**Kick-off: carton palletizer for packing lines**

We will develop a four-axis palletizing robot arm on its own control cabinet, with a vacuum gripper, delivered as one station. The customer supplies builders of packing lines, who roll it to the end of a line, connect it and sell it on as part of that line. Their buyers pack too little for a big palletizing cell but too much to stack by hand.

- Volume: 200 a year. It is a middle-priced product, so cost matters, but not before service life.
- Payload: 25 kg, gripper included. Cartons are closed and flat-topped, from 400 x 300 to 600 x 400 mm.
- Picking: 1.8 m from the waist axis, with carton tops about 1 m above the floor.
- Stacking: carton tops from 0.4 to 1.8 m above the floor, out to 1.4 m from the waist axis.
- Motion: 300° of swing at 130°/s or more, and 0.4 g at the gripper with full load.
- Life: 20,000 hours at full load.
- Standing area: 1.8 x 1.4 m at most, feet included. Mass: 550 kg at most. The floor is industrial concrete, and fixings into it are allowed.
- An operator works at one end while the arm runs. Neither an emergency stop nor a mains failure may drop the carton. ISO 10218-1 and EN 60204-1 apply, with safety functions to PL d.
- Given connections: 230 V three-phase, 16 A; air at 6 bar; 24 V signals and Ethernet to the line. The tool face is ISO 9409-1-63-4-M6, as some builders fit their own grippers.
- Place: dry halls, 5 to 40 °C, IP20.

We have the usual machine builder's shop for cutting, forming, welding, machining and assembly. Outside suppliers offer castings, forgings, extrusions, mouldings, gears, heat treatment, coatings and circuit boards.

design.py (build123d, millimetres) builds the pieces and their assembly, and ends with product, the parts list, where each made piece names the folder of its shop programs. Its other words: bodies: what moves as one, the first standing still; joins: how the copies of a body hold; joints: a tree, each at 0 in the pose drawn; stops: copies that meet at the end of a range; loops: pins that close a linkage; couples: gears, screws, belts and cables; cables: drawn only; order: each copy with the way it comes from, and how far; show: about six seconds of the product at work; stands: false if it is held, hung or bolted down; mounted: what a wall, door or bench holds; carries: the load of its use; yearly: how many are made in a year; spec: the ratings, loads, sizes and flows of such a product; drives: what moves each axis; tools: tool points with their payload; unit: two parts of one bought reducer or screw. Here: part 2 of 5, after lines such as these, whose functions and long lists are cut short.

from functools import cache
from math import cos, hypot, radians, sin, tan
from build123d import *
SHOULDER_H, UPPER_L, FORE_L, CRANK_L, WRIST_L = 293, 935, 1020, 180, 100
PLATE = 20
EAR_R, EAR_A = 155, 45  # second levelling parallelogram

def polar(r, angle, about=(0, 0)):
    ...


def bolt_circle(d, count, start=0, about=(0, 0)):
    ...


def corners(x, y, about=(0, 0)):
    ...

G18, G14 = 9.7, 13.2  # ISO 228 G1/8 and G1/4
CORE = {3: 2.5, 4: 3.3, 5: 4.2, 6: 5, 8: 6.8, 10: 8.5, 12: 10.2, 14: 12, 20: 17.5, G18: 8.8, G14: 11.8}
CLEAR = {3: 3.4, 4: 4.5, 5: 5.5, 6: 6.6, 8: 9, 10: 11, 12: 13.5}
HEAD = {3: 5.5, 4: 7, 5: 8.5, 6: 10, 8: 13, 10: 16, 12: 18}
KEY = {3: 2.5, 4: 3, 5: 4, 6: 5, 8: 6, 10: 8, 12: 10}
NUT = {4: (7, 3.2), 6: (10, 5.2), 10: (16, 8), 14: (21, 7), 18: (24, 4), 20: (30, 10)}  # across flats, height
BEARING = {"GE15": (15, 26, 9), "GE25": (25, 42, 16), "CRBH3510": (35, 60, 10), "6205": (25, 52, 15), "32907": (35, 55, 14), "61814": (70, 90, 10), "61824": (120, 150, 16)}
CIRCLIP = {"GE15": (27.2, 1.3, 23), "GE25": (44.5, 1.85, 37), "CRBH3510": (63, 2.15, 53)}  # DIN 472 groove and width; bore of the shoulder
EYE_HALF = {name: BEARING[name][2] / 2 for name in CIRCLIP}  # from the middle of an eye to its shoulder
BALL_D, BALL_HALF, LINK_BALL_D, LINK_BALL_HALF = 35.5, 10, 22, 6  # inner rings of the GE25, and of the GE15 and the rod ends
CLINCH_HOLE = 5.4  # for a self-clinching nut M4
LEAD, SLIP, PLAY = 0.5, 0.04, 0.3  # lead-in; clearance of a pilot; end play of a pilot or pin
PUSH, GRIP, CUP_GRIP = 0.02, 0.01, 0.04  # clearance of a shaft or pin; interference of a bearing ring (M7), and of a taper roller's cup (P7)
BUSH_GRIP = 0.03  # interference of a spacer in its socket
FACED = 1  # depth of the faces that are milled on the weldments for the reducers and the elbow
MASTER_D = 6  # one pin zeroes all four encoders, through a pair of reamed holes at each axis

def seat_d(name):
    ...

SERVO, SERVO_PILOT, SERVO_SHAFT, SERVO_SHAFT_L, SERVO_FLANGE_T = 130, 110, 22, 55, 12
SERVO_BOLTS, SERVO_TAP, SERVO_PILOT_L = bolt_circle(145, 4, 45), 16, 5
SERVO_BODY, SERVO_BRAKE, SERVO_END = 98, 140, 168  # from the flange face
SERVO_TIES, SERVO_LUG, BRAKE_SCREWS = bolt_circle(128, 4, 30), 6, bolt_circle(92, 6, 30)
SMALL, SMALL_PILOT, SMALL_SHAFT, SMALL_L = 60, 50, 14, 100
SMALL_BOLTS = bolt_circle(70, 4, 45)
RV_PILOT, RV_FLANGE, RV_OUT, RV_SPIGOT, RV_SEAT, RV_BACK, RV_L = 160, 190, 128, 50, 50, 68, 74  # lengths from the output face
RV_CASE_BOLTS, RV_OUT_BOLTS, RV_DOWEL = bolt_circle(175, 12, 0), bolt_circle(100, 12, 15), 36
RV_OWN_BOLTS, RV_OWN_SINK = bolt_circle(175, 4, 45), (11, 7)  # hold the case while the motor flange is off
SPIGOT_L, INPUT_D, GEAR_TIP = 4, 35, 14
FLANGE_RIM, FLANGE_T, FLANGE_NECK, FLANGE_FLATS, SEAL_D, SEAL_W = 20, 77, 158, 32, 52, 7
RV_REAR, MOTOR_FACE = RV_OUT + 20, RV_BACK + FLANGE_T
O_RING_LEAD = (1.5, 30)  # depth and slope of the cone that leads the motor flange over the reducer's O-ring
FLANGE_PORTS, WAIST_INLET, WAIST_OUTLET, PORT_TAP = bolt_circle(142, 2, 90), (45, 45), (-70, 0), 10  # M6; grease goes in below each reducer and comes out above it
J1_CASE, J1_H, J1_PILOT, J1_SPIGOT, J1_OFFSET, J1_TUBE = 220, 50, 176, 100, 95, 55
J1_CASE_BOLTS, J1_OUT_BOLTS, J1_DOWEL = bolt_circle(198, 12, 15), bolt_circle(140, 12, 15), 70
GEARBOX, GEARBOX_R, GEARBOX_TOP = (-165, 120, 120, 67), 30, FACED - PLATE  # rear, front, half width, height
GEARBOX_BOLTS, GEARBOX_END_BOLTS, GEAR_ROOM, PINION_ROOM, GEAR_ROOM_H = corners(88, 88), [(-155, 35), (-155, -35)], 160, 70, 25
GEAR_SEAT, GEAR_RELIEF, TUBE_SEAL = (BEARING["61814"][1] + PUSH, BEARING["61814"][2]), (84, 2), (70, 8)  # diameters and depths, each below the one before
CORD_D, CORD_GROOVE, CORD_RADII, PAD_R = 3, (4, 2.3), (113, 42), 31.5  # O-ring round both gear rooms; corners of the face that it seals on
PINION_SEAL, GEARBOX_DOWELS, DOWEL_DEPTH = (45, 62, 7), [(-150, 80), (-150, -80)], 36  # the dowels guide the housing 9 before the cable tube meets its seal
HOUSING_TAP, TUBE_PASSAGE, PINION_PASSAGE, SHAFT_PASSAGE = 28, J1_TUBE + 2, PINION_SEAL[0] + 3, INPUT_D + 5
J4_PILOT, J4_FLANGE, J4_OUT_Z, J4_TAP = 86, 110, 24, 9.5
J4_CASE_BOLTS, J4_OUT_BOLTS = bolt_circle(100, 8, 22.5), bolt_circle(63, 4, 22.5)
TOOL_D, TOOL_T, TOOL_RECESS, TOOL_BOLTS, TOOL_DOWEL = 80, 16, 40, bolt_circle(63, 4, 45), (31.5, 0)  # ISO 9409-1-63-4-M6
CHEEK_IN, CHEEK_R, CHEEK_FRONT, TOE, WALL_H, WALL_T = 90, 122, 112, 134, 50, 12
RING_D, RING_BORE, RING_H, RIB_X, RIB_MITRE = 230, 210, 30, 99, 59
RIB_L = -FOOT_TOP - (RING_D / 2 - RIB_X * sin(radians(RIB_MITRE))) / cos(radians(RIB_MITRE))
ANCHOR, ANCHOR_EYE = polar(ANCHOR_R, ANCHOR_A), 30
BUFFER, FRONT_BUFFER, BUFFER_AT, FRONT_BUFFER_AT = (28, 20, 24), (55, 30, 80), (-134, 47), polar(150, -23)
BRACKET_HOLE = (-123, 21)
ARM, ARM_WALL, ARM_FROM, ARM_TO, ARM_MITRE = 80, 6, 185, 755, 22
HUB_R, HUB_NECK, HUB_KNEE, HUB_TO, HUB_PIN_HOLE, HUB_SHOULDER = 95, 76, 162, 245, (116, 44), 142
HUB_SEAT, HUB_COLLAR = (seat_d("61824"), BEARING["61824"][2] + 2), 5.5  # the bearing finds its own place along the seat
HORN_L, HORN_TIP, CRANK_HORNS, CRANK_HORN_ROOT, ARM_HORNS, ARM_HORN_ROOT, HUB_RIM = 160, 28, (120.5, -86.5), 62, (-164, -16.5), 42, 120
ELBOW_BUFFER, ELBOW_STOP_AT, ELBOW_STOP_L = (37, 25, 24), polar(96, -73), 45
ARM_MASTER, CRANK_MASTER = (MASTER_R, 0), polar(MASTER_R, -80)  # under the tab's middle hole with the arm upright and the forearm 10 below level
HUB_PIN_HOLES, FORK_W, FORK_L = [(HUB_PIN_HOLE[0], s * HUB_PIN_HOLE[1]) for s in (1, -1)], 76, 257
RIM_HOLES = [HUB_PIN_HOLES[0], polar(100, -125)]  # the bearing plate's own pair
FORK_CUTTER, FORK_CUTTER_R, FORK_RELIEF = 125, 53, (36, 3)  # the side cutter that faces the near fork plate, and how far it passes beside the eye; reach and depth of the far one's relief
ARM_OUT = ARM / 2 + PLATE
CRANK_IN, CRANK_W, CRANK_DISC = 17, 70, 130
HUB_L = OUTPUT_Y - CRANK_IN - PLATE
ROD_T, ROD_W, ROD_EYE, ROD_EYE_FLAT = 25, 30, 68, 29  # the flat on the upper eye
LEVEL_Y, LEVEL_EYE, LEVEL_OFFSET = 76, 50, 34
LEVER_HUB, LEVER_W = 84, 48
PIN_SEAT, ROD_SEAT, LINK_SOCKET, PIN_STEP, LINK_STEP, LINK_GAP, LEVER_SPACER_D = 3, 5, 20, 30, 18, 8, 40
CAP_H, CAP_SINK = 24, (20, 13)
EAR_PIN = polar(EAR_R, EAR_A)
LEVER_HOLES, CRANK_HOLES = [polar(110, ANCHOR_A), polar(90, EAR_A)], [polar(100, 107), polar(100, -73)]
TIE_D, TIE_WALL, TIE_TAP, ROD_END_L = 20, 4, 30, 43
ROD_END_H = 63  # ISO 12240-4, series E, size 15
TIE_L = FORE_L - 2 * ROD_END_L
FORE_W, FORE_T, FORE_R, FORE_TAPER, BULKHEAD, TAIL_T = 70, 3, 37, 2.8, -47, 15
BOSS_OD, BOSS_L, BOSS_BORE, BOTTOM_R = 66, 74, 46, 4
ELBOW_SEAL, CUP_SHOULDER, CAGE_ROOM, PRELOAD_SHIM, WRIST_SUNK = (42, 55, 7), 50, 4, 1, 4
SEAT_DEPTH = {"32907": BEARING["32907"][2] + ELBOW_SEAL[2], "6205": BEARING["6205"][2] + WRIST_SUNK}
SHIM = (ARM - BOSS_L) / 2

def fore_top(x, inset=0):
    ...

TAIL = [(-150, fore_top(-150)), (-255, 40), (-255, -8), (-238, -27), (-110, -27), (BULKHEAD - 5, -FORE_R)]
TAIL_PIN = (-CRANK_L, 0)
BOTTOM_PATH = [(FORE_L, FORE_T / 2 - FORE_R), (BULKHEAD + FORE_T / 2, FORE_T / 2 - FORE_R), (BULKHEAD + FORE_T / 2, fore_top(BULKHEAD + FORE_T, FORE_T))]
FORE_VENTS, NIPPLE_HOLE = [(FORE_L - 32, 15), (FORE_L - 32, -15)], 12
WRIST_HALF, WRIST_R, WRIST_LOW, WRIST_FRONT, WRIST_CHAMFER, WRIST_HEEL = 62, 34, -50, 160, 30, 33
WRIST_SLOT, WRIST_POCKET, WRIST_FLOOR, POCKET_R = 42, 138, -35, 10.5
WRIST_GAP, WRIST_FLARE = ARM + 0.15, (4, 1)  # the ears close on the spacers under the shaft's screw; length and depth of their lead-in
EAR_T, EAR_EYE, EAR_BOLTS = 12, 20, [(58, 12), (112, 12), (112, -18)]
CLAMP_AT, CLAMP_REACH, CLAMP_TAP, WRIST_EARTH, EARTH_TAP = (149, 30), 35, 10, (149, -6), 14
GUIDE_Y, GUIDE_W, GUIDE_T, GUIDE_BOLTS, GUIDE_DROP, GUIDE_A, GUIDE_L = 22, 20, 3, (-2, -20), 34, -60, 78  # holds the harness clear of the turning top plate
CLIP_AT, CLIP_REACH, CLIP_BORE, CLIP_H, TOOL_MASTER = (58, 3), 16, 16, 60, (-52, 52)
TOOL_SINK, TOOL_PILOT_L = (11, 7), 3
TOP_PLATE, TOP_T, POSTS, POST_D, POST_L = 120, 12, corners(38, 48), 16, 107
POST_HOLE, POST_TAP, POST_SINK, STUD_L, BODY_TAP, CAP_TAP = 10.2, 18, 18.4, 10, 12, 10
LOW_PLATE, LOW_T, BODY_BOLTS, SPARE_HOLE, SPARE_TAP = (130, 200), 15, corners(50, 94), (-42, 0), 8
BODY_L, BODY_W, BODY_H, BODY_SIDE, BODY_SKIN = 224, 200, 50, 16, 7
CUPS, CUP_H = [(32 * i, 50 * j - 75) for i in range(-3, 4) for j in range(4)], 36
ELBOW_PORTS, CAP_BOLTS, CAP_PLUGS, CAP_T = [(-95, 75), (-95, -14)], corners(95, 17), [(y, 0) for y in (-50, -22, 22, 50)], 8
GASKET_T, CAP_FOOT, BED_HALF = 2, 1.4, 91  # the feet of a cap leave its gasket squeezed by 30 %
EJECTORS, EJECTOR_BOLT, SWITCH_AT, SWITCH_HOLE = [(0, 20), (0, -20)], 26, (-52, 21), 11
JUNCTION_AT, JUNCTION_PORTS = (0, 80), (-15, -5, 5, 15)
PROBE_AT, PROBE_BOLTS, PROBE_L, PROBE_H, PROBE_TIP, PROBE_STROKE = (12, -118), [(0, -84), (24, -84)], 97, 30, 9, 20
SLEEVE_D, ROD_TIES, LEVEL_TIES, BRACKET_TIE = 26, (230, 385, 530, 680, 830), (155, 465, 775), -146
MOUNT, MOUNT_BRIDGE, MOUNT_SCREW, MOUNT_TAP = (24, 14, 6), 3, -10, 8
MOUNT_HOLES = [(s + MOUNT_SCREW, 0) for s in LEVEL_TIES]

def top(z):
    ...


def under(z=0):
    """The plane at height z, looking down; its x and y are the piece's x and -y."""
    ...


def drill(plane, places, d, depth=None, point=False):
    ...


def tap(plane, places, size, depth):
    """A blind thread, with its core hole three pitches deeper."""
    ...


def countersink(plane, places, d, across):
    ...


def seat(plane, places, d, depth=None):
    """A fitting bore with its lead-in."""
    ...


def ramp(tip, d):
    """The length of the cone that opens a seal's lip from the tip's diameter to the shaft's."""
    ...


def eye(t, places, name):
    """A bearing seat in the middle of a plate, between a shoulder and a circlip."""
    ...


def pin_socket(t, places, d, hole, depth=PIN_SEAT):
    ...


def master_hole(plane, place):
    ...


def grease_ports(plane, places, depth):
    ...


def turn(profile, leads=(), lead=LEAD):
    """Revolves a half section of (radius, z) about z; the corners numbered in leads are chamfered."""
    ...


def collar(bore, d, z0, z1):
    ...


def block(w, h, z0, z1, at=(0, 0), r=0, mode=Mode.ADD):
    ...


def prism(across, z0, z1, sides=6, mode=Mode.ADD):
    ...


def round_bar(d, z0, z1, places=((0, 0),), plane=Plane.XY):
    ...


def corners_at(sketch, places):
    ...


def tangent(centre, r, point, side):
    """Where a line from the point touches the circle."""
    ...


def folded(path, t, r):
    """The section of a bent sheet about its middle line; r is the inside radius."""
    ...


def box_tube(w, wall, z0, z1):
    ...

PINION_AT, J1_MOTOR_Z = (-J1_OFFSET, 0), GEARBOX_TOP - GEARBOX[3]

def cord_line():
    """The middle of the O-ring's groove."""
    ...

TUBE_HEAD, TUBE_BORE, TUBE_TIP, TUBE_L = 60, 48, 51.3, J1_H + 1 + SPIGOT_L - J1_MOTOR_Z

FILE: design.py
def make_cheek_rib():
    rise = WALL_T / 2 * tan(radians(RIB_MITRE))
    with BuildPart() as rib:
        with BuildSketch(Plane.XZ):
            Polygon((-WALL_T / 2, 0), (WALL_T / 2, 0), (WALL_T / 2, RIB_L + rise), (-WALL_T / 2, RIB_L - rise), align=None)
        extrude(amount=RING_H / 2, both=True)
    return rib.part


def make_turret_wall():
    with BuildPart() as wall:
        block(WALL_T, WALL_H, -CHEEK_IN, CHEEK_IN)
    return wall.part


def make_harness_bracket():
    with BuildPart() as bracket:
        with BuildSketch() as plan:
            Polygon((-117, -10), (-117, 61), (-147, 61), (-147, 40), (-131, 10), (BRACKET_TIE - 12, 10), (BRACKET_TIE - 12, -10), align=None)
            fillet(plan.vertices(), 4)
        extrude(amount=3)
        drill(top(3), [BRACKET_HOLE], CLEAR[5])
        drill(top(3), [BUFFER_AT], CLEAR[12])
    return bracket.part


def make_motor_flange():
    step = RV_L - RV_BACK + 3  # with a gap for the grease
    deep, slope = O_RING_LEAD
    mouth = RV_REAR / 2 + deep * tan(radians(slope))
    with BuildPart() as flange:
        turn([(mouth, 0), (RV_FLANGE / 2, 0), (RV_FLANGE / 2, FLANGE_RIM), (FLANGE_NECK / 2, FLANGE_RIM), (FLANGE_NECK / 2, FLANGE_T), (SERVO_PILOT / 2, FLANGE_T), (SERVO_PILOT / 2, FLANGE_RIM),
              (SEAL_D / 2, FLANGE_RIM), (SEAL_D / 2, FLANGE_RIM - SEAL_W), (SHAFT_PASSAGE / 2, FLANGE_RIM - SEAL_W), (SHAFT_PASSAGE / 2, step), (RV_REAR / 2, step), (RV_REAR / 2, deep)], (1, 2, 5, 7))
        with BuildSketch(top(FLANGE_FLATS)):
            Circle(RV_FLANGE / 2)
            Rectangle(SERVO, SERVO, mode=Mode.SUBTRACT)
        extrude(amount=FLANGE_T, mode=Mode.SUBTRACT)
        drill(top(FLANGE_RIM), RV_CASE_BOLTS, CLEAR[8])
        tap(top(FLANGE_T), SERVO_BOLTS, 8, SERVO_TAP)
        grease_ports(top(FLANGE_FLATS), FLANGE_PORTS, FLANGE_FLATS - step)
    return flange.part


# ================================================================ upper arm
def make_arm_tube():
    with BuildPart() as tube:
        box_tube(ARM, ARM_WALL, ARM_FROM, ARM_TO + ARM)
        split(bisect_by=Plane((0, 0, ARM_TO), z_dir=(0, -sin(radians(ARM_MITRE)), cos(radians(ARM_MITRE)))), keep=Keep.BOTTOM)
    return tube.part


def make_arm_cap():
    with BuildPart() as cap:
        block(ARM - 2 * ARM_WALL, ARM - 2 * ARM_WALL, 0, 3, r=ARM_WALL)
        drill(top(3), [(0, 0)], 5)  # vent
    return cap.part


def hub_sketch():
    knee = (HUB_KNEE, HUB_NECK / 2)
    touch = tangent((0, 0), HUB_R, knee, 1)
    with BuildSketch(mode=Mode.PRIVATE) as hub:
        Circle(HUB_R)
        Polygon((touch[0], -touch[1]), (HUB_KNEE, -knee[1]), (HUB_TO, -knee[1]), (HUB_TO, knee[1]), knee, touch, align=None)
        fillet(corners_at(hub, [knee, (HUB_KNEE, -knee[1])]), 50)
    return hub.sketch


def make_drive_plate():
    with BuildPart() as plate:
        extrude(hub_sketch(), PLATE)
        drill(top(PLATE), [(0, 0)], RV_OUT + 4, FACED)
        seat(top(PLATE - FACED), [(0, 0)], RV_SPIGOT)
        drill(top(PLATE), RV_OUT_BOLTS, 10)
        drill(top(PLATE), [(RV_DOWEL, 0), *HUB_PIN_HOLES], 8)
        drill(top(PLATE), [ARM_MASTER], MASTER_D)
    return plate.part


def horn(face, back, hub_r, root):
    """A horn with a radial face; its back runs down to the hub, so many degrees to one side."""
    tip = polar(HORN_L, face)
    Polygon(*[(0, 0), tip, polar(HORN_TIP, face + back * 90, tip), polar(hub_r, face + back * root)][::back], align=None)


def make_bearing_plate():
    back, front = ARM_HORNS
    rim = [polar(HUB_RIM, a) for a in (back, (back + front) / 2, front)]
    with BuildPart() as plate:
        with BuildSketch() as plan:
            add(hub_sketch())
            Polygon((0, 0), polar(HORN_L, -90), polar(HORN_L, front), align=None, mode=Mode.SUBTRACT)
            Polygon((0, 0), polar(HORN_L, front), (ARM_FROM, -HUB_NECK / 2), align=None)
            with BuildLine():
                ThreePointArc(*rim)
                Polyline(rim[2], (0, 0), rim[0])
            make_face()
            horn(back, -1, HUB_R, ARM_HORN_ROOT)
            fillet(corners_at(plan, rim[::2]), 8)
        extrude(amount=PLATE)
        drill(top(PLATE), [(0, 0)], HUB_SHOULDER)
        seat(under(), [(0, 0)], *HUB_SEAT)
        seat(under(), [(ELBOW_STOP_AT[0], -ELBOW_STOP_AT[1])], ELBOW_BUFFER[1] - BUSH_GRIP)
        drill(top(PLATE), RIM_HOLES, 8)
    return plate.part


def fork_sketch():
    with BuildSketch(mode=Mode.PRIVATE) as fork:
        Circle(FORK_W / 2)
        Rectangle(FORK_L, FORK_W, align=(Align.MAX, Align.CENTER))
    return fork.sketch


def make_fork_plate():  # the elbow's bearings are drawn against its inner face, which is milled on the welded arm
    with BuildPart() as plate:
        extrude(fork_sketch(), PLATE)
        block(FORK_W, FORK_W, 0, FACED, (FORK_W / 2, 0), mode=Mode.SUBTRACT)
        drill(under(), [(0, s * FORK_CUTTER_R) for s in (1, -1)], FORK_CUTTER, FACED)
        seat(under(FACED), [(0, 0)], BEARING["32907"][0])
    return plate.part


def make_far_fork_plate():  # relieved, so that it stands 2 clear of the elbow's spacer; the lever's spacer slides in its bore
    reach, deep = FORK_RELIEF
    with BuildPart() as plate:
        extrude(fork_sketch(), PLATE)
        block(2 * FORK_W, FORK_W, 0, deep, (FORK_W - reach, 0), mode=Mode.SUBTRACT)
        seat(top(PLATE), [(0, 0)], LEVER_SPACER_D)
    return plate.part


# ================================================================ crank, lever and rods
def make_crank():
    with BuildPart() as crank:
        with BuildSketch() as plan:
            Circle(CRANK_DISC / 2)
            with Locations((CRANK_L / 2, 0)):
                SlotCenterToCenter(CRANK_L, CRANK_W)
            fillet(corners_at(plan, [(CRANK_DISC / 2, s * CRANK_W / 2) for s in (1, -1)]), 30)
            for face, back in zip(CRANK_HORNS, (-1, 1)):
                horn(face, back, CRANK_DISC / 2, CRANK_HORN_ROOT)
                fillet(corners_at(plan, [polar(CRANK_DISC / 2, face)]), 8)
        extrude(amount=PLATE)
        drill(top(PLATE), [(0, 0)], RV_SPIGOT)
        drill(top(PLATE), RV_OUT_BOLTS, 10)
        drill(top(PLATE), [(-RV_DOWEL, 0)], 8)
        drill(top(PLATE), [CRANK_MASTER], MASTER_D)
        drill(top(PLATE), CRANK_HOLES, CLEAR[8])  # tooling holes
        pin_socket(PLATE, [(CRANK_L, 0)], PIN_STEP, 12, ROD_SEAT)
    return crank.part


def make_crank_hub():
    journal, pilot = (BEARING["61824"][0] + GRIP) / 2, (RV_SPIGOT - SLIP) / 2
    with BuildPart() as hub:
        turn([(18, -SPIGOT_L), (pilot, -SPIGOT_L), (pilot, 0), (journal + 4, 0), (journal + 4, HUB_COLLAR), (journal, HUB_COLLAR), (journal, HUB_L), (RV_SPIGOT / 2, HUB_L),
              (RV_SPIGOT / 2, HUB_L - SPIGOT_L - PLAY), (18, HUB_L - SPIGOT_L - PLAY)], (1, 6, 7))
        drill(top(HUB_L), RV_OUT_BOLTS, CLEAR[10])
        drill(top(HUB_L), [(RV_DOWEL, 0)], 8.1)
    return hub.part


ROD_EYES = [(0, 0), (UPPER_L, 0)]


def make_drive_rod():
    flare = 72
    with BuildPart() as rod:
        with BuildSketch() as plan:
            x, y = tangent((0, 0), ROD_EYE / 2, (flare, ROD_W / 2), 1)
            edge = [(x, y), (flare, ROD_W / 2), (UPPER_L - flare, ROD_W / 2), (UPPER_L - x, y)]
            Polygon(*[(u, -v) for u, v in edge], *edge[::-1], align=None)
            with Locations(*ROD_EYES):
                Circle(ROD_EYE / 2)
            fillet(corners_at(plan, corners(UPPER_L / 2 - flare, ROD_W / 2, (UPPER_L / 2, 0))), 60)
            with Locations((UPPER_L, -ROD_EYE_FLAT)):
                Rectangle(ROD_EYE, ROD_EYE, align=(Align.CENTER, Align.MAX), mode=Mode.SUBTRACT)
        extrude(amount=ROD_T)
        eye(ROD_T, ROD_EYES, "GE25")
    return rod.part


LEVEL_BACK = Plane((0, LEVEL_OFFSET + ROD_W / 2, PLATE / 2), (1, 0, 0), (0, 1, 0))


def make_levelling_rod():
    k, outer, inner = LEVEL_EYE / 2 * cos(radians(45)), LEVEL_OFFSET + ROD_W / 2, LEVEL_OFFSET - ROD_W / 2
    knees = [(outer - 2 * k, outer), (UPPER_L - outer + 2 * k, outer)], [(inner + 2 * k, inner), (UPPER_L - inner - 2 * k, inner)]
    with BuildPart() as rod:
        with BuildSketch() as plan:
            Polygon((-k, k), (k, -k), *knees[1], (UPPER_L - k, -k), (UPPER_L + k, k), *knees[0][::-1], align=None)
            with Locations(*ROD_EYES):
                Circle(LEVEL_EYE / 2)
            fillet(corners_at(plan, knees[0]), 45)
            fillet(corners_at(plan, knees[1]), 80)
        extrude(amount=PLATE)
        eye(PLATE, ROD_EYES, "GE15")
        tap(LEVEL_BACK, MOUNT_HOLES, 4, MOUNT_TAP)
    return rod.part


def make_elbow_lever():
    with BuildPart() as lever:
        with BuildSketch():
            Circle(LEVER_HUB / 2)
            for end in (ANCHOR, EAR_PIN):
                SlotCenterPoint((end[0] / 2, end[1] / 2), end, LEVER_W)
        extrude(amount=PLATE)
        eye(PLATE, [(0, 0)], "CRBH3510")
        pin_socket(PLATE, [ANCHOR, EAR_PIN], LINK_SOCKET, 8)
        drill(top(PLATE), LEVER_HOLES, CLEAR[8])  # tooling holes
    return lever.part


def make_forearm_rod():
    with BuildPart() as rod:
        turn(collar(TIE_D - 2 * TIE_WALL, TIE_D, 0, TIE_L))
        drill(top(TIE_L), [(0, 0)], 14, TIE_TAP)
        drill(under(), [(0, 0)], 14, TIE_TAP)
    return rod.part


# ================================================================ shafts, pins, caps and spacers
def hollow_pin(d, length, step_d, step_l, head, head_t, size, sink=1):
    """A pin that a countersunk screw, sunk so deep in its head, draws into its spacer; z = 0 is where it bears on the inner ring."""
    h, bore, r, step, rim = step_l + head_t, CLEAR[size] / 2, (d - PUSH) / 2, (step_d - PUSH) / 2, 1.12 * size + 0.2
    with BuildPart() as pin:
        turn([(bore, -length), (r, -length), (r, 0), (step, 0), (step, step_l), (head / 2, step_l), (head / 2, h), (rim, h), (rim, h - sink + 0.2), (bore, h - sink + 0.2 - rim + bore)], (1, 6))
    return pin.part


def make_crank_pin():
    return hollow_pin(25, BALL_HALF + CRANK_IN + ROD_SEAT, PIN_STEP, 3.5, 45, 5.5, 12)


def make_link_pin():
    return hollow_pin(15, 2 * LINK_BALL_HALF + LINK_GAP + PIN_SEAT, LINK_STEP, 1.5, 24, 3.5, 8)


def headed_shaft(d, length, head, head_t, size):
    with BuildPart() as shaft:
        turn([(0, -length), ((d - PUSH) / 2, -length), ((d - PUSH) / 2, 0), (head / 2, 0), (head / 2, head_t), (0, head_t)], (1, 4), 1)
        tap(under(-length), [(0, 0)], size, 2 * size)
    return shaft.part


LEVER_MID, LEVER_HALF = CHEEK_IN + PLATE / 2, EYE_HALF["CRBH3510"]
ELBOW_SHAFT_L = LEVER_MID + LEVER_HALF + ARM_OUT - 1.5  # it ends short of the cap with the thinnest shim pack too


def make_elbow_shaft():
    return headed_shaft(35, ELBOW_SHAFT_L, 40, 6, 12)


def make_tail_pin():
    return hollow_pin(25, BALL_HALF + CRANK_IN + ROD_SEAT, PIN_STEP, FORE_W / 2 - BALL_HALF + LEAD, 45, 5.5, 10, 3)


def make_wrist_shaft():
    return headed_shaft(25, 2 * WRIST_HALF - LEAD, 32, 4, 8)


def make_elbow_cap():
    with BuildPart() as cap:
        turn([(CLEAR[12] / 2, 0), (40, 0), (40, 6), (16, 6), (16, CAP_H), (CLEAR[12] / 2, CAP_H)], (2, 4), 1)
        drill(top(CAP_H), [(0, 0)], *CAP_SINK)
    return cap.part


def make_wrist_cap():
    with BuildPart() as cap:
        turn([(4.5, 0), (16, 0), (16, 6), (8.96, 6), (4.5, 1.54)], (2,), 1)
    return cap.part


def spacer(bore, start, *steps, leads=(), lead=LEAD):
    """A turned ring that begins at z = start; each step is a diameter and the z where it ends."""
    heights = [start] + [z for _, z in steps]
    outside = [(d / 2, z) for (d, _), *ends in zip(steps, heights, heights[1:]) for z in ends]
    with BuildPart() as ring:
        turn([(bore / 2, start), *outside, (bore / 2, heights[-1])], leads, lead)
    return ring.part


def make_rod_spacer():  # pressed into its socket, it carries the pin
    return spacer(25, -ROD_SEAT, (PIN_STEP + BUSH_GRIP, 0), (45, 3), (29, CRANK_IN - BALL_HALF), leads=(1,))


def make_link_spacer():  # likewise; its flange keeps the cranked levelling rod from rolling
    return spacer(15, -PIN_SEAT, (LINK_SOCKET + BUSH_GRIP, 0), (32, 3.5), (LINK_STEP, LINK_GAP), leads=(1,))


def make_lever_spacer():  # slides through the far fork plate until it meets the elbow's spacer, so that the shaft's screw clamps the bearings and doesn't spring the fork
    return spacer(BEARING["32907"][0], ARM / 2 + FACED - ARM_OUT, (LEVER_SPACER_D - PUSH, LEVER_MID - LEVER_HALF - ARM_OUT), leads=(1,))


def make_elbow_spacer():  # the seal runs on it, and holds it until the shaft is in
    return spacer(35.1, -FACED, (BOSS_OD - 2, SHIM - 0.5), (ELBOW_SEAL[0], SHIM + ELBOW_SEAL[2]), leads=(1, 4), lead=1)


def make_wrist_spacer():  # lies in the mouth of the boss
    return spacer(25.1, 0, (BEARING["6205"][1] - 0.6, SHIM + WRIST_SUNK - 1), (32, SHIM + WRIST_SUNK), leads=(1,), lead=1)


def make_elbow_sleeve():  # one each side of the shim pack; its belt centres it in the boss
    return spacer(35.1, PRELOAD_SHIM / 2, (BOSS_BORE - 1, 5), (40, BOSS_L / 2 - SEAT_DEPTH["32907"]))


def make_wrist_sleeve():  # its belt centres it in the boss
    half = BOSS_L / 2 - SEAT_DEPTH["6205"]
    return spacer(25.1, -half, (32, 3 - half), (BOSS_BORE - 1, half - 3), (32, half))


# ================================================================ forearm
NOSE_TOUCH = polar(FORE_R, 90 - FORE_TAPER, (FORE_L, 0))


def make_forearm_side():
    with BuildPart() as side:
        with BuildSketch() as plan:
            Polygon(*TAIL, (FORE_L, -FORE_R), NOSE_TOUCH, align=None)
            with Locations((FORE_L, 0)):
                Circle(FORE_R)
            fillet(corners_at(plan, TAIL[:-1]), 12)
        extrude(amount=FORE_T)
        drill(top(FORE_T), [(0, 0), (FORE_L, 0)], BOSS_OD + 0.3)
        drill(top(FORE_T), [TAIL_PIN], PIN_STEP + 1)
    return side.part


def tail_sketch():
    with BuildSketch(mode=Mode.PRIVATE) as tail:
        Polygon(*TAIL, (BULKHEAD, -FORE_R), (BULKHEAD, fore_top(BULKHEAD)), align=None)
        fillet(corners_at(tail, TAIL[:-1]), 12)
    return tail.sketch


def make_near_tail_cheek():
    with BuildPart() as cheek:
        extrude(tail_sketch(), TAIL_T)
        seat(top(TAIL_T), [TAIL_PIN], PIN_STEP)
    return cheek.part


def make_far_tail_cheek():
    with BuildPart() as cheek:
        extrude(tail_sketch(), TAIL_T)
        pin_socket(TAIL_T, [TAIL_PIN], PIN_STEP, 10, ROD_SEAT)
    return cheek.part


TOP_L = (FORE_L - BULKHEAD - 5) / cos(radians(FORE_TAPER))


def make_forearm_top():
    inner = polar(FORE_R - FORE_T, 90 - FORE_TAPER, (FORE_L, 0))
    with BuildPart() as strip:
        with BuildSketch():
            with BuildLine():
                Polyline(inner, polar(-TOP_L, -FORE_TAPER, inner), polar(-TOP_L, -FORE_TAPER, NOSE_TOUCH), NOSE_TOUCH)
                ThreePointArc(NOSE_TOUCH, (FORE_L + FORE_R, 0), (FORE_L, -FORE_R))
                Line((FORE_L, -FORE_R), (FORE_L, FORE_T - FORE_R))
                ThreePointArc((FORE_L, FORE_T - FORE_R), (FORE_L + FORE_R - FORE_T, 0), inner)
            make_face()
        extrude(amount=FORE_W / 2 - FORE_T, both=True)
    return strip.part


def make_forearm_bottom():
    with BuildPart() as strip:
        extrude(folded(BOTTOM_PATH, FORE_T, BOTTOM_R), FORE_W / 2 - FORE_T, both=True)
        drill(Plane.XZ.offset(FORE_R), FORE_VENTS, 5, FORE_T)
        drill(Plane.XZ.offset(FORE_R), [(0, 0)], NIPPLE_HOLE, FORE_T)
    return strip.part


BOSS_BELLY = Plane.XZ.offset(BOSS_OD / 2)


def forearm_boss(name):
    r, floor = seat_d(name) / 2, BOSS_L / 2 - SEAT_DEPTH[name]
    end = [(BOSS_OD / 2, BOSS_L / 2), (r, BOSS_L / 2), (r, floor), (BOSS_BORE / 2, floor)]
    with BuildPart() as boss:
        turn(end + [(x, -z) for x, z in end[::-1]], (0, 1, 6, 7))
    return boss.part


def make_elbow_boss():
    with BuildPart() as boss:
        add(forearm_boss("32907"))
        for end in (top(BOSS_L / 2), under(-BOSS_L / 2)):
            drill(end, [(0, 0)], CUP_SHOULDER, SEAT_DEPTH["32907"] + CAGE_ROOM)
        drill(BOSS_BELLY, [(0, 0)], 6, BOSS_OD / 2)  # for the grease nipple
    return boss.part


def make_wrist_boss():
    return forearm_boss("6205")


# ================================================================ wrist and gripper
J4_AT = (WRIST_L, 0)
J4_MOTOR_BOLTS, J4_BOLTS = [[(x + WRIST_L, y) for x, y in bolts] for bolts in (SMALL_BOLTS, J4_CASE_BOLTS)]
HEEL, WRIST_MASTER = (WRIST_HEEL, WRIST_LOW), (WRIST_L + TOOL_MASTER[0], TOOL_MASTER[1])
WRIST_FACE, GUIDE_HOLES = Plane.YZ.offset(WRIST_FRONT), [(GUIDE_Y, z) for z in GUIDE_BOLTS]
WRIST_PLAN = [(-WRIST_R, -WRIST_HALF), (WRIST_FRONT - WRIST_CHAMFER, -WRIST_HALF), (WRIST_FRONT, WRIST_CHAMFER - WRIST_HALF),
              (WRIST_FRONT, WRIST_HALF - WRIST_CHAMFER), (WRIST_FRONT - WRIST_CHAMFER, WRIST_HALF), (-WRIST_R, WRIST_HALF)]


def wrist_profile():
    with BuildSketch(mode=Mode.PRIVATE) as side:
        Circle(WRIST_R)
        Polygon(tangent((0, 0), WRIST_R, HEEL, -1), HEEL, (WRIST_FRONT, WRIST_LOW), (WRIST_FRONT, WRIST_R), (0, WRIST_R), align=None)
    return side.sketch


def make_wrist_housing():
    with BuildPart() as housing:
        with BuildSketch(top(WRIST_LOW)):
            Polygon(*WRIST_PLAN, align=None)
        extrude(amount=WRIST_R - WRIST_LOW)
        extrude(Plane.XZ * wrist_profile(), WRIST_HALF, both=True, mode=Mode.INTERSECT)
        block(200, WRIST_GAP, WRIST_LOW, WRIST_R, (WRIST_SLOT - 100, 0), POCKET_R, Mode.SUBTRACT)
        block(200, WRIST_GAP, WRIST_FLOOR, WRIST_R, (WRIST_POCKET - 100, 0), POCKET_R, Mode.SUBTRACT)
        with BuildSketch(top(WRIST_FLOOR)):
            mouth = [(WRIST_FLARE[0] - WRIST_R, WRIST_GAP / 2), (-WRIST_R, WRIST_GAP / 2 + WRIST_FLARE[1])]
            Polygon(*mouth, *[(x, -y) for x, y in mouth[::-1]], align=None)
        extrude(amount=WRIST_R - WRIST_FLOOR, mode=Mode.SUBTRACT)
        block(500, EAR_T, -WRIST_R, WRIST_R, (0, WRIST_HALF - EAR_T / 2), mode=Mode.SUBTRACT)  # rebate for the ear
        seat(Plane.XZ.offset(WRIST_HALF), [(0, 0)], 25)
        drill(Plane.XZ.offset(-ARM / 2), EAR_BOLTS, 6, WRIST_HALF - ARM / 2)
        drill(top(0), [J4_AT], SMALL_PILOT)
        drill(top(0), J4_MOTOR_BOLTS, 5)
        seat(under(WRIST_LOW), [J4_AT], J4_PILOT, SPIGOT_L + PLAY)
        tap(under(WRIST_LOW), J4_BOLTS, 5, J4_TAP)
        tap(top(WRIST_R), [CLAMP_AT], 5, CLAMP_TAP)
        tap(top(WRIST_R), [WRIST_EARTH], 6, EARTH_TAP)
        tap(WRIST_FACE, GUIDE_HOLES, 5, CLAMP_TAP + 2)
        master_hole(under(WRIST_LOW), (WRIST_MASTER[0], -WRIST_MASTER[1]))
    return housing.part


GUIDE_KNEE = (WRIST_FRONT + GUIDE_T / 2, -GUIDE_DROP)
GUIDE_PATH = [(GUIDE_KNEE[0], GUIDE_BOLTS[0] + 10), GUIDE_KNEE, polar(GUIDE_L, GUIDE_A, GUIDE_KNEE)]
GUIDE_TIE = polar(GUIDE_L - 9, GUIDE_A, GUIDE_KNEE)


def make_hose_guide():
    with BuildPart() as guide:
        extrude(folded(GUIDE_PATH, GUIDE_T, BOTTOM_R), GUIDE_W / 2, both=True)
        drill(WRIST_FACE, [(y, 0) for y in GUIDE_BOLTS], CLEAR[5])
    return guide.part


def make_wrist_ear():
    front = EAR_PIN[0] + EAR_EYE
    slant = EAR_A + 90 - 5
    with BuildPart() as ear:
        with BuildSketch() as plan:
            Circle(WRIST_R)
            Polygon((0, -WRIST_R), (front, -WRIST_R), (front, EAR_PIN[1]), polar(EAR_EYE, slant, EAR_PIN), polar(WRIST_R, slant), align=None)
            with Locations(EAR_PIN):
                Circle(EAR_EYE)
        extrude(amount=EAR_T)
        drill(top(EAR_T), [(0, 0)], 25)
        drill(top(EAR_T), EAR_BOLTS, CLEAR[6])
        drill(top(EAR_T), [EAR_PIN], 8)
        seat(under(), [(EAR_PIN[0], -EAR_PIN[1])], LINK_SOCKET, PIN_SEAT + PLAY)
    return ear.part


def make_tool_flange():
    with BuildPart() as flange:
        turn(collar(TOOL_RECESS, TOOL_D, 0, TOOL_T), (0, 1, 2, 3))
        drill(top(TOOL_T), J4_OUT_BOLTS, CLEAR[6])
        drill(under(), [(x, -y) for x, y in J4_OUT_BOLTS], *TOOL_SINK)
        drill(top(TOOL_T), TOOL_BOLTS + [TOOL_DOWEL], 6)
    return flange.part


SWITCH_BOLTS = [(SWITCH_AT[0], SWITCH_AT[1] + s * 13) for s in (1, -1)]


def make_top_plate():
    with BuildPart() as plate:
        block(TOP_PLATE, TOP_PLATE, -TOP_T, 0, r=4)
        turn(collar(0, TOOL_RECESS - SLIP, 0, TOOL_PILOT_L), (2,))
        drill(top(0), TOOL_BOLTS, CLEAR[6])
        drill(top(0), [TOOL_DOWEL], 6.1)
        drill(top(0), POSTS, POST_HOLE)
        drill(top(0), SWITCH_BOLTS, 3)
        drill(top(0), [SWITCH_AT], SWITCH_HOLE)  # for the switch's hoses and lead
        drill(top(0), [TOOL_MASTER], MASTER_D)
    return plate.part


def make_gripper_post():
    with BuildPart() as post:
        turn([(0, -POST_L), (POST_D / 2, -POST_L), (POST_D / 2, 0), (5, 0), (5, TOP_T + STUD_L), (0, TOP_T + STUD_L)], (4,), 1)
        tap(under(-POST_L), [(0, 0)], 8, POST_TAP)
    return post.part


EJECTOR_BOLTS = [(x + s * EJECTOR_BOLT, y) for x, y in EJECTORS + [JUNCTION_AT] for s in (1, -1)]
LOW_BACK = Plane((-LOW_PLATE[0] / 2, 0, LOW_T / 2), (0, 1, 0), (-1, 0, 0))

def make_lower_plate():
    with BuildPart() as plate:
        block(*LOW_PLATE, 0, LOW_T, r=4)
        drill(top(LOW_T), POSTS, CLEAR[8])
        countersink(under(), POSTS, CLEAR[8], POST_SINK)
        drill(top(LOW_T), BODY_BOLTS, CLEAR[5])
        drill(top(LOW_T), EJECTOR_BOLTS + PROBE_BOLTS + [CLIP_AT], 4)
        tap(LOW_BACK, [SPARE_HOLE], 5, SPARE_TAP)
    return plate.part


BODY_FACES = [Plane((s * BODY_L / 2, 0, 0), (0, 1, 0), (s, 0, 0)) for s in (1, -1)]


def body_section():
    """Two vacuum chambers side by side."""
    w = BODY_W / 2 - BODY_SIDE - BODY_SKIN / 2
    with BuildSketch(mode=Mode.PRIVATE) as section:
        RectangleRounded(BODY_W, BODY_H, 2)
        with GridLocations(w + BODY_SKIN, 0, 2, 1):
            RectangleRounded(w, BODY_H - 2 * BODY_SKIN, 3, mode=Mode.SUBTRACT)
        with Locations((BODY_W / 2, 9), (-BODY_W / 2, 9)):
            Circle(1.5, mode=Mode.SUBTRACT)
    return section.sketch


def make_vacuum_body():
    with BuildPart() as body:
        extrude(Plane.YZ * body_section(), BODY_L / 2, both=True)
        drill(under(-BODY_H / 2), CUPS, G18, BODY_SKIN)
        drill(top(BODY_H / 2), ELBOW_PORTS, G18, BODY_SKIN)
        tap(top(BODY_H / 2), BODY_BOLTS, 5, BODY_TAP)
        for end in BODY_FACES:
            tap(end, CAP_BOLTS, 4, CAP_TAP)
    return body.part


def make_body_cap():
    with BuildPart() as cap:
        block(BODY_W + 4, BODY_H + 2, -CAP_FOOT, CAP_T, r=4)
        block(2 * BED_HALF, BODY_H + 2, -CAP_FOOT, 0, mode=Mode.SUBTRACT)
        drill(top(CAP_T), CAP_BOLTS, CLEAR[4])
        drill(top(CAP_T), CAP_PLUGS, G14)
    return cap.part


def make_body_gasket():
    w = BODY_W / 2 - BODY_SIDE - BODY_SKIN / 2
    with BuildPart() as gasket:
        block(2 * BED_HALF - 1, BODY_H, 0, GASKET_T, r=2)
        for s in (1, -1):
            block(w, BODY_H - 2 * BODY_SKIN, 0, GASKET_T, (s * (w + BODY_SKIN) / 2, 0), 3, Mode.SUBTRACT)
    return gasket.part


def make_probe_bracket():
    with BuildPart() as bracket:
        block(40, 58, 0, 3, (PROBE_AT[0], PROBE_AT[1] + 13), 4)
        drill(top(3), [PROBE_AT], 18.5)
        drill(top(3), PROBE_BOLTS, CLEAR[4])
    return bracket.part


# ================================================================ bought: fasteners, bearings and seals
@cache
def make_screw(d, length, head="cap"):
    """ISO 4762 cap, ISO 10642 flat or ISO 7380 button head."""
    tip = [(0, -length), (d / 2 - 0.1 * d, -length), (d / 2, 0.1 * d - length)]
    h = {"cap": d, "flat": 0, "button": 0.55 * d}[head]
    crown = {"cap": [(d / 2, 0), (HEAD[d] / 2, 0), (HEAD[d] / 2, 0.9 * d), (HEAD[d] / 2 - 0.1 * d, d)],
             "flat": [(d / 2, -0.62 * d), (1.12 * d, 0)],
             "button": [(d / 2, 0), (0.92 * d, 0), (0.92 * d, 0.1 * d), (0.72 * d, 0.38 * d), (0.42 * d, h)]}[head]
    with BuildPart() as screw:
        turn(tip + crown + [(0, h)])
        prism(KEY[d] if head == "cap" else 0.62 * d, h - 0.45 * d, h, mode=Mode.SUBTRACT)
    return screw.part


@cache
def make_set_screw(d, length):
    with BuildPart() as screw:
        turn(collar(0, d, -length, 0), (1,), d / 10)
        prism(d / 2, -0.4 * d, 0, mode=Mode.SUBTRACT)
    return screw.part


@cache
def make_nut(d):
    with BuildPart() as nut:
        prism(NUT[d][0], 0, NUT[d][1])
        drill(top(0), [(0, 0)], d)
    return nut.part


@cache
def make_dome_nut():
    with BuildPart() as nut:
        prism(NUT[10][0], 0, NUT[10][1])
        round_bar(15.2, 8, 12.4)
        with Locations((0, 0, 12.4)):
            Sphere(7.6, 0, 90, align=(Align.CENTER, Align.CENTER, Align.MIN))
        drill(under(), [(0, 0)], 10, 12)
    return nut.part


@cache
def make_clinch_nut():
    with BuildPart() as nut:
        turn([(2, -0.9), (CLINCH_HOLE / 2, -0.9), (CLINCH_HOLE / 2, 0), (3.95, 0), (3.95, 2), (2, 2)])
    return nut.part


@cache
def make_dowel(d, length):
    with BuildPart() as dowel:
        turn(collar(0, d, 0, length), (1, 2), d / 10)
    return dowel.part


def raceway(name, gap, z0, z1):
    """The line between a bearing's rings, which steps in at the row of balls."""
    bore, outer, width = BEARING[name]
    r, deep = bore / 2 + 0.16 * (outer - bore) + gap, 0.07 * (outer - bore)
    return [(r, z0), (r, 0.3 * width + gap), (r - deep, 0.3 * width + gap), (r - deep, 0.7 * width - gap), (r, 0.7 * width - gap), (r, z1)]


@cache
def make_inner_ring(name):
    bore, outer, width = BEARING[name]
    with BuildPart() as ring:
        turn([(bore / 2, width), (bore / 2, 0), *raceway(name, 0, 0, width)])
    return ring.part


@cache
def make_outer_ring(name):
    """With its rolling elements and seals."""
    bore, outer, width = BEARING[name]
    land = outer / 2 - 0.16 * (outer - bore)
    with BuildPart() as ring:
        turn([(land, 0.3), (land, 0), (outer / 2, 0), (outer / 2, width), (land, width), (land, width - 0.3), *raceway(name, 0.02, 0.3, width - 0.3)[::-1]])
    return ring.part


@cache
def make_spherical_ring(name, ball):
    with BuildPart() as ring:
        round_bar(BEARING[name][1], -EYE_HALF[name], EYE_HALF[name])
        Sphere(ball / 2, mode=Mode.SUBTRACT)
    return ring.part


@cache
def make_ball(d, bore, half):
    with BuildPart() as ball:
        Sphere(d / 2 - 0.02)
        Box(2 * d, 2 * d, 2 * half, mode=Mode.INTERSECT)
        drill(top(0), [(0, 0)], bore)
    return ball.part


@cache
def make_circlip(name):
    groove, width, bore = CIRCLIP[name]
    with BuildPart() as clip:
        turn(collar(bore, groove, 0, width - 0.1))
        block(groove / 2, groove / 5, 0, width, (groove / 2, 0), mode=Mode.SUBTRACT)
    return clip.part


@cache
def make_lip_seal(shaft, outer, width):
    with BuildPart() as seal:
        turn([(outer / 2, 0), (outer / 2, width), (outer / 2 - 1.5, width), (outer / 2 - 1.5, 1.5), (shaft / 2 + 2, 1.5), (shaft / 2 + 2, width - 2), (shaft / 2 - 0.15, width - 2), (shaft / 2 + 0.6, 0)])
    return seal.part


O_RING = (142, 3)


@cache
def make_o_ring():
    with BuildPart() as ring:
        Torus(sum(O_RING) / 2, O_RING[1] / 2)
    return ring.part


@cache
def make_rod_end():
    with BuildPart() as end:
        turn(collar(0, 40, -5, 5), (1, 2), 1)
        round_bar(14, 17, ROD_END_H, plane=Plane.YZ)
        Sphere(LINK_BALL_D / 2, mode=Mode.SUBTRACT)
    return end.part


def make_housing_seal():
    with BuildPart() as cord:
        with BuildSketch(Plane.XZ), Locations((CORD_RADII[0], CORD_D / 2 - CORD_GROOVE[1])):
            Circle(CORD_D / 2)
        sweep(path=cord_line())
    return cord.part


def make_elbow_shim():  # made up to suit the measured bearings, for 0.02 to 0.05 of preload
    with BuildPart() as shim:
        turn(collar(35.1, 45, -PRELOAD_SHIM / 2, PRELOAD_SHIM / 2))
    return shim.part


def make_grease_nipple():
    with BuildPart() as nipple:
        prism(7, 0, 3.5)
        round_bar(6, -5.5, 0)
        countersink(top(3.5), [(0, 0)], 2, 6)
    return nipple.part


@cache
def make_tie_mount():
    long, wide, high = MOUNT
    with BuildPart() as mount:
        block(long, wide, 0, high, (MOUNT_SCREW / 2 - 1, 0), 2)
        block(5, wide, high - MOUNT_BRIDGE - 1.5, high - MOUNT_BRIDGE, mode=Mode.SUBTRACT)
        drill(top(high), [(MOUNT_SCREW, 0)], CLEAR[4])
        countersink(top(high), [(MOUNT_SCREW, 0)], CLEAR[4], 2.24 * 4)
    return mount.part


@cache
def make_cable_tie(w, h):
    """Round a rod of w by h and the harness that lies on it."""
    with BuildPart() as tie:
        with BuildSketch() as loop:
            RectangleRounded(w, h, 9.9) if w == h else Rectangle(w, h)
            with Locations((w / 2 + SLEEVE_D / 2 + 1, 0)):
                Circle(SLEEVE_D / 2 + 1)
            Polygon((0, -h / 2), (w / 2 + SLEEVE_D / 2 + 1, -SLEEVE_D / 2 - 1), (w / 2 + SLEEVE_D / 2 + 1, SLEEVE_D / 2 + 1), (0, h / 2), align=None)
            hole = loop.sketch_local
            offset(amount=1.2)
            add(hole, mode=Mode.SUBTRACT)
        extrude(amount=2.4, both=True)
    return tie.part


# ================================================================ bought: servos and reducers
def keyway(d, z0, z1, mode):
    """DIN 6885 key on a shaft of d, or its keyway."""
    w, more = (6 if d > 17 else 5), 0.02 * (mode == Mode.SUBTRACT)
    block(d / 2 + 2.5 + 5 * more, w + more, z0, z1, (d / 4 + 1.25 + 2.5 * more, 0), mode=mode)


@cache
def make_servo_stator():
    """z = 0 is the flange face, the shaft points to -z and the sockets to -y."""
    with BuildPart() as stator:
        with BuildSketch() as plan:
            Rectangle(SERVO, SERVO)
            Circle(82.5, mode=Mode.INTERSECT)
        extrude(amount=SERVO_FLANGE_T)
        round_bar(SERVO_PILOT - SLIP, -SERVO_PILOT_L, 0)
        with BuildSketch(top(SERVO_FLANGE_T)):
            RectangleRounded(SERVO - 6, SERVO - 6, 6)
            with Locations(*bolt_circle(172, 4, 45)):
                Circle(27, mode=Mode.SUBTRACT)
            with PolarLocations(SERVO / 2 - 3, 4), GridLocations(0, 22, 1, 3):
                Rectangle(4, 3, mode=Mode.SUBTRACT)
        extrude(amount=SERVO_BODY - SERVO_FLANGE_T)
        block(40, 16, SERVO_BODY - 40, SERVO_BODY, (0, -SERVO / 2 - 2), 3)
        drill(top(SERVO_FLANGE_T), SERVO_BOLTS, CLEAR[8])
        drill(top(SERVO_BODY), [(0, 0)], 70, SERVO_BODY - 14)
        drill(top(0), [(0, 0)], 25.1)
    return stator.part


@cache
def make_servo_brake():
    with BuildPart() as brake:
        with BuildSketch(top(SERVO_BODY)):
            RegularPolygon(61, 8, major_radius=False, rotation=22.5)
        with BuildSketch(top(SERVO_BODY + 18)):
            RegularPolygon(52, 8, major_radius=False, rotation=22.5)
        loft()
        with BuildSketch(top(SERVO_BODY)), PolarLocations(54, 60):
            Rectangle(10, 2.5)
        extrude(amount=16)  # cooling ribs
        turn(collar(0, 106, SERVO_BODY + 18, SERVO_BRAKE), (2,), 3)
        round_bar(12, SERVO_BODY, SERVO_BODY + SERVO_LUG, SERVO_TIES)
        drill(top(SERVO_BODY + SERVO_LUG), SERVO_TIES, 4, 5)
        drill(top(SERVO_BRAKE), BRAKE_SCREWS, 4, 5)
        drill(top(SERVO_BRAKE), [(0, 0)], 25.1)
        drill(top(SERVO_BODY + 32), [(0, 0)], 80, 8)
    return brake.part


@cache
def make_servo_encoder():
    with BuildPart() as encoder:
        turn(collar(0, 76, SERVO_BRAKE, SERVO_END), (2,), 3)
        block(34, 24, SERVO_BRAKE, SERVO_END - 2, (0, -30), 3)
        drill(under(SERVO_BRAKE), [(0, 0)], 50, 18)
    return encoder.part


@cache
def make_servo_rotor():
    with BuildPart() as rotor:
        r = SERVO_SHAFT / 2 - 0.01
        turn([(0, -SERVO_SHAFT_L), (r, -SERVO_SHAFT_L), (r, -6), (12.5, -6), (12.5, 18), (34, 18), (34, SERVO_BODY - 4), (12.5, SERVO_BODY - 4), (12.5, SERVO_BODY + 25), (38, SERVO_BODY + 25),
              (38, SERVO_BODY + 31), (12.5, SERVO_BODY + 31), (12.5, SERVO_BRAKE + 6), (22, SERVO_BRAKE + 6), (22, SERVO_BRAKE + 8), (0, SERVO_BRAKE + 8)], (1,))
        keyway(SERVO_SHAFT, 4 - SERVO_SHAFT_L, -12, Mode.ADD)
        drill(under(-SERVO_SHAFT_L), [(0, 0)], 6, 18)
    return rotor.part


POWER_SOCKET, ENCODER_SOCKET = (0, -SERVO / 2 - 10, SERVO_BODY - 18), (0, -42, SERVO_BRAKE + 16)


@cache
def make_plug(d, length):
    """A round plug with its coupling ring; it stands on z = 0."""
    with BuildPart() as plug:
        turn([(0, 0), (0.4 * d, 0), (0.4 * d, 5), (d / 2, 5), (d / 2, 0.35 * length), (0.42 * d, 0.35 * length), (0.42 * d, 0.7 * length), (0.47 * d, 0.7 * length), (0.47 * d, 0.9 * length), (0.3 * d, length), (0, length)])
    return plug.part


def make_wrist_stator():
    with BuildPart() as stator:
        block(SMALL, SMALL, 0, 7, r=4)
        round_bar(SMALL_PILOT - SLIP, -3, 0)
        with BuildSketch(top(7)):
            RectangleRounded(SMALL, SMALL, 4)
            with Locations(*bolt_circle(78, 4, 45)):
                Circle(10.5, mode=Mode.SUBTRACT)
        extrude(amount=SMALL_L - 7)
        block(16, 22, SMALL_L, SMALL_L + 12, (20, 0), 2)  # sockets
        drill(top(7), SMALL_BOLTS, CLEAR[5])
        drill(top(SMALL_L - 30), [(0, 0)], 32, SMALL_L - 40)
        drill(under(-3), [(0, 0)], 15.1, SMALL_L - 10)
    return stator.part


def make_wrist_rotor():
    with BuildPart() as rotor:
        turn([(0, -30), (SMALL_SHAFT / 2 - 0.01, -30), (SMALL_SHAFT / 2 - 0.01, -4), (7.5, -4), (7.5, 12), (15, 12), (15, SMALL_L - 32), (7.5, SMALL_L - 32), (7.5, SMALL_L - 14), (0, SMALL_L - 14)], (1,))
        keyway(SMALL_SHAFT, -28, -12, Mode.ADD)
        drill(under(-30), [(0, 0)], 4, 10)
    return rotor.part


@cache
def make_shoulder_case():
    """Pin housing with the outer races of the main bearings; z = 0 is the output face."""
    pilot, rear, bore = (RV_PILOT - SLIP) / 2, (RV_REAR - SLIP) / 2, RV_OUT / 2 + 0.05
    with BuildPart() as case:
        turn([(bore, 8), (pilot, 8), (pilot, RV_SEAT), (RV_FLANGE / 2, RV_SEAT), (RV_FLANGE / 2, RV_BACK), (rear, RV_BACK), (rear, RV_BACK + 0.8), (rear - 2.4, RV_BACK + 0.8), (rear - 2.4, RV_BACK + 4.6),
              (rear, RV_BACK + 4.6), (rear, RV_L - PLAY), (bore, RV_L - PLAY), (bore, 48), (71, 48), (71, 24), (bore, 24)], (1,))
        drill(top(RV_BACK), RV_CASE_BOLTS, CLEAR[8])
        drill(top(RV_BACK), RV_OWN_BOLTS, CLEAR[6])
        drill(top(RV_BACK), RV_OWN_BOLTS, *RV_OWN_SINK)
    return case.part


@cache
def make_shoulder_carrier():
    """Both carrier halves with the two cycloid discs between them"""
    r = RV_OUT / 2
    with BuildPart() as carrier:
        turn([(0, -SPIGOT_L), ((RV_SPIGOT - SLIP) / 2, -SPIGOT_L), ((RV_SPIGOT - SLIP) / 2, 0), (r, 0), (r, 24.05), (70.5, 24.05), (70.5, 35), (59, 35), (59, 37), (70.5, 37), (70.5, 47.95), (r, 47.95),
              (r, RV_BACK), (INPUT_D / 2 + 0.5, RV_BACK), (INPUT_D / 2 + 0.5, 30), (11, 30), (11, 6), (0, 6)], (1,))
        drill(top(RV_BACK), RV_OUT_BOLTS, CLEAR[10])
        drill(top(RV_BACK), RV_OUT_BOLTS, 17.5, 13)
        drill(under(), [(RV_DOWEL, 0)], 8.03, 10)
    return carrier.part


@cache
def make_input_gear():
    with BuildPart() as gear:
        end, floor = MOTOR_FACE - 6, MOTOR_FACE - SERVO_SHAFT_L
        turn([(3.3, GEAR_TIP), (10.5, GEAR_TIP), (10.5, 31), (INPUT_D / 2, 31 + ramp(21, INPUT_D)), (INPUT_D / 2, end), (SERVO_SHAFT / 2, end), (SERVO_SHAFT / 2, floor), (3.3, floor)], (4, 5))
        keyway(SERVO_SHAFT, floor + 2, end, Mode.SUBTRACT)
    return gear.part


def make_waist_case():
    with BuildPart() as case:
        pilot = (J1_PILOT - SLIP) / 2
        turn([(75.05, -12), (pilot, -12), (pilot, 0), (J1_CASE / 2, 0), (J1_CASE / 2, J1_H), (90.05, J1_H), (90.05, 37), (75.05, 37), (75.05, 26), (83, 26), (83, 4), (75.05, 4)], (1, 4))
        drill(under(), J1_CASE_BOLTS, 8, 24)
    return case.part


def make_waist_carrier():
    face, pilot = J1_H + 1, (J1_SPIGOT - SLIP) / 2
    with BuildPart() as carrier:
        turn([(38.5, -12), (75, -12), (75, 4.05), (82.5, 4.05), (82.5, 14), (66, 14), (66, 16), (82.5, 16), (82.5, 25.95), (75, 25.95), (75, 37.05), (90, 37.05), (90, face), (pilot, face), (pilot, face + SPIGOT_L),
              (TUBE_HEAD / 2, face + SPIGOT_L), (TUBE_HEAD / 2, face - 12), (28, face - 12), (28, 4), (41, 4), (41, -2), (38.5, -2)], (14, 15))
        drill(top(face), J1_OUT_BOLTS, 10, 19)
        drill(top(face), [(J1_DOWEL, 0)], 8.03, 10)
        drill(top(face), [WAIST_OUTLET], CORE[6], face - 15)  # grease way from between the discs
    return carrier.part


def make_centre_gear():  # runs in the carrier above and in a 61814 below
    journal, collar_z = (BEARING["61814"][0] + GRIP) / 2, GEARBOX_TOP - GEAR_ROOM_H + FACED
    end = collar_z - GEAR_SEAT[1]
    with BuildPart() as gear:
        turn([(31, end), (journal, end), (journal, collar_z), (37.5, collar_z), (37.5, -38), (74.8, -38), (74.8, -25), (38.45, -25), (38.45, -1.95), (40.95, -1.95), (40.95, 3.95), (31, 3.95)], (1,))
    return gear.part


PINION_TOP, PINION_STEP, PINION_TIP = -23, -40, 41.6


def make_waist_pinion():  # passes through its seal, so that it comes out with the motor
    face, journal = J1_MOTOR_Z, PINION_SEAL[0] / 2
    floor = face + SERVO_SHAFT_L
    with BuildPart() as pinion:
        turn([(SERVO_SHAFT / 2, face + 6), (journal, face + 6), (journal, PINION_STEP - ramp(PINION_TIP, 2 * journal)), (PINION_TIP / 2, PINION_STEP), (19.8, PINION_STEP),
              (19.8, PINION_TOP), (6.72, PINION_TOP), (3.3, PINION_TOP - 3.42), (3.3, floor), (SERVO_SHAFT / 2, floor)], (0, 1))
        keyway(SERVO_SHAFT, face + 6, floor - 2, Mode.SUBTRACT)
    return pinion.part


def make_circular_spline():
    with BuildPart() as case:
        pilot = (J4_PILOT - SLIP) / 2
        turn([(33, SPIGOT_L), (33, -9), (39.55, -9), (39.55, -22), (44, -22), (44, -10), (J4_FLANGE / 2, -10), (J4_FLANGE / 2, 0), (pilot, 0), (pilot, SPIGOT_L)], (9,))
        drill(top(0), J4_CASE_BOLTS, CLEAR[5])
    return case.part


def make_flexspline():
    with BuildPart() as output:
        pilot = (TOOL_RECESS - SLIP) / 2
        turn([(0, -J4_OUT_Z - 3), (pilot, -J4_OUT_Z - 3), (pilot, -J4_OUT_Z), (39.5, -J4_OUT_Z), (39.5, -9.05), (32.9, -9.05), (32.9, 3), (31.5, 3), (31.5, -9), (14, -9), (14, -19), (5, -19), (5, -23), (0, -23)], (1,))
        drill(under(-J4_OUT_Z), [(x, -y) for x, y in J4_OUT_BOLTS], 6, 13)
        drill(under(-J4_OUT_Z), [TOOL_DOWEL], 6.03, 10)
    return output.part


def make_wave_generator():
    with BuildPart() as wave:
        turn([(2.25, -15), (2.25, -18), (13, -18), (13, -6), (31.4, -6), (31.4, 2), (13, 2), (13, 11), (SMALL_SHAFT / 2, 11), (SMALL_SHAFT / 2, -15)], (8,))
        keyway(SMALL_SHAFT, -14, 11, Mode.SUBTRACT)
    return wave.part
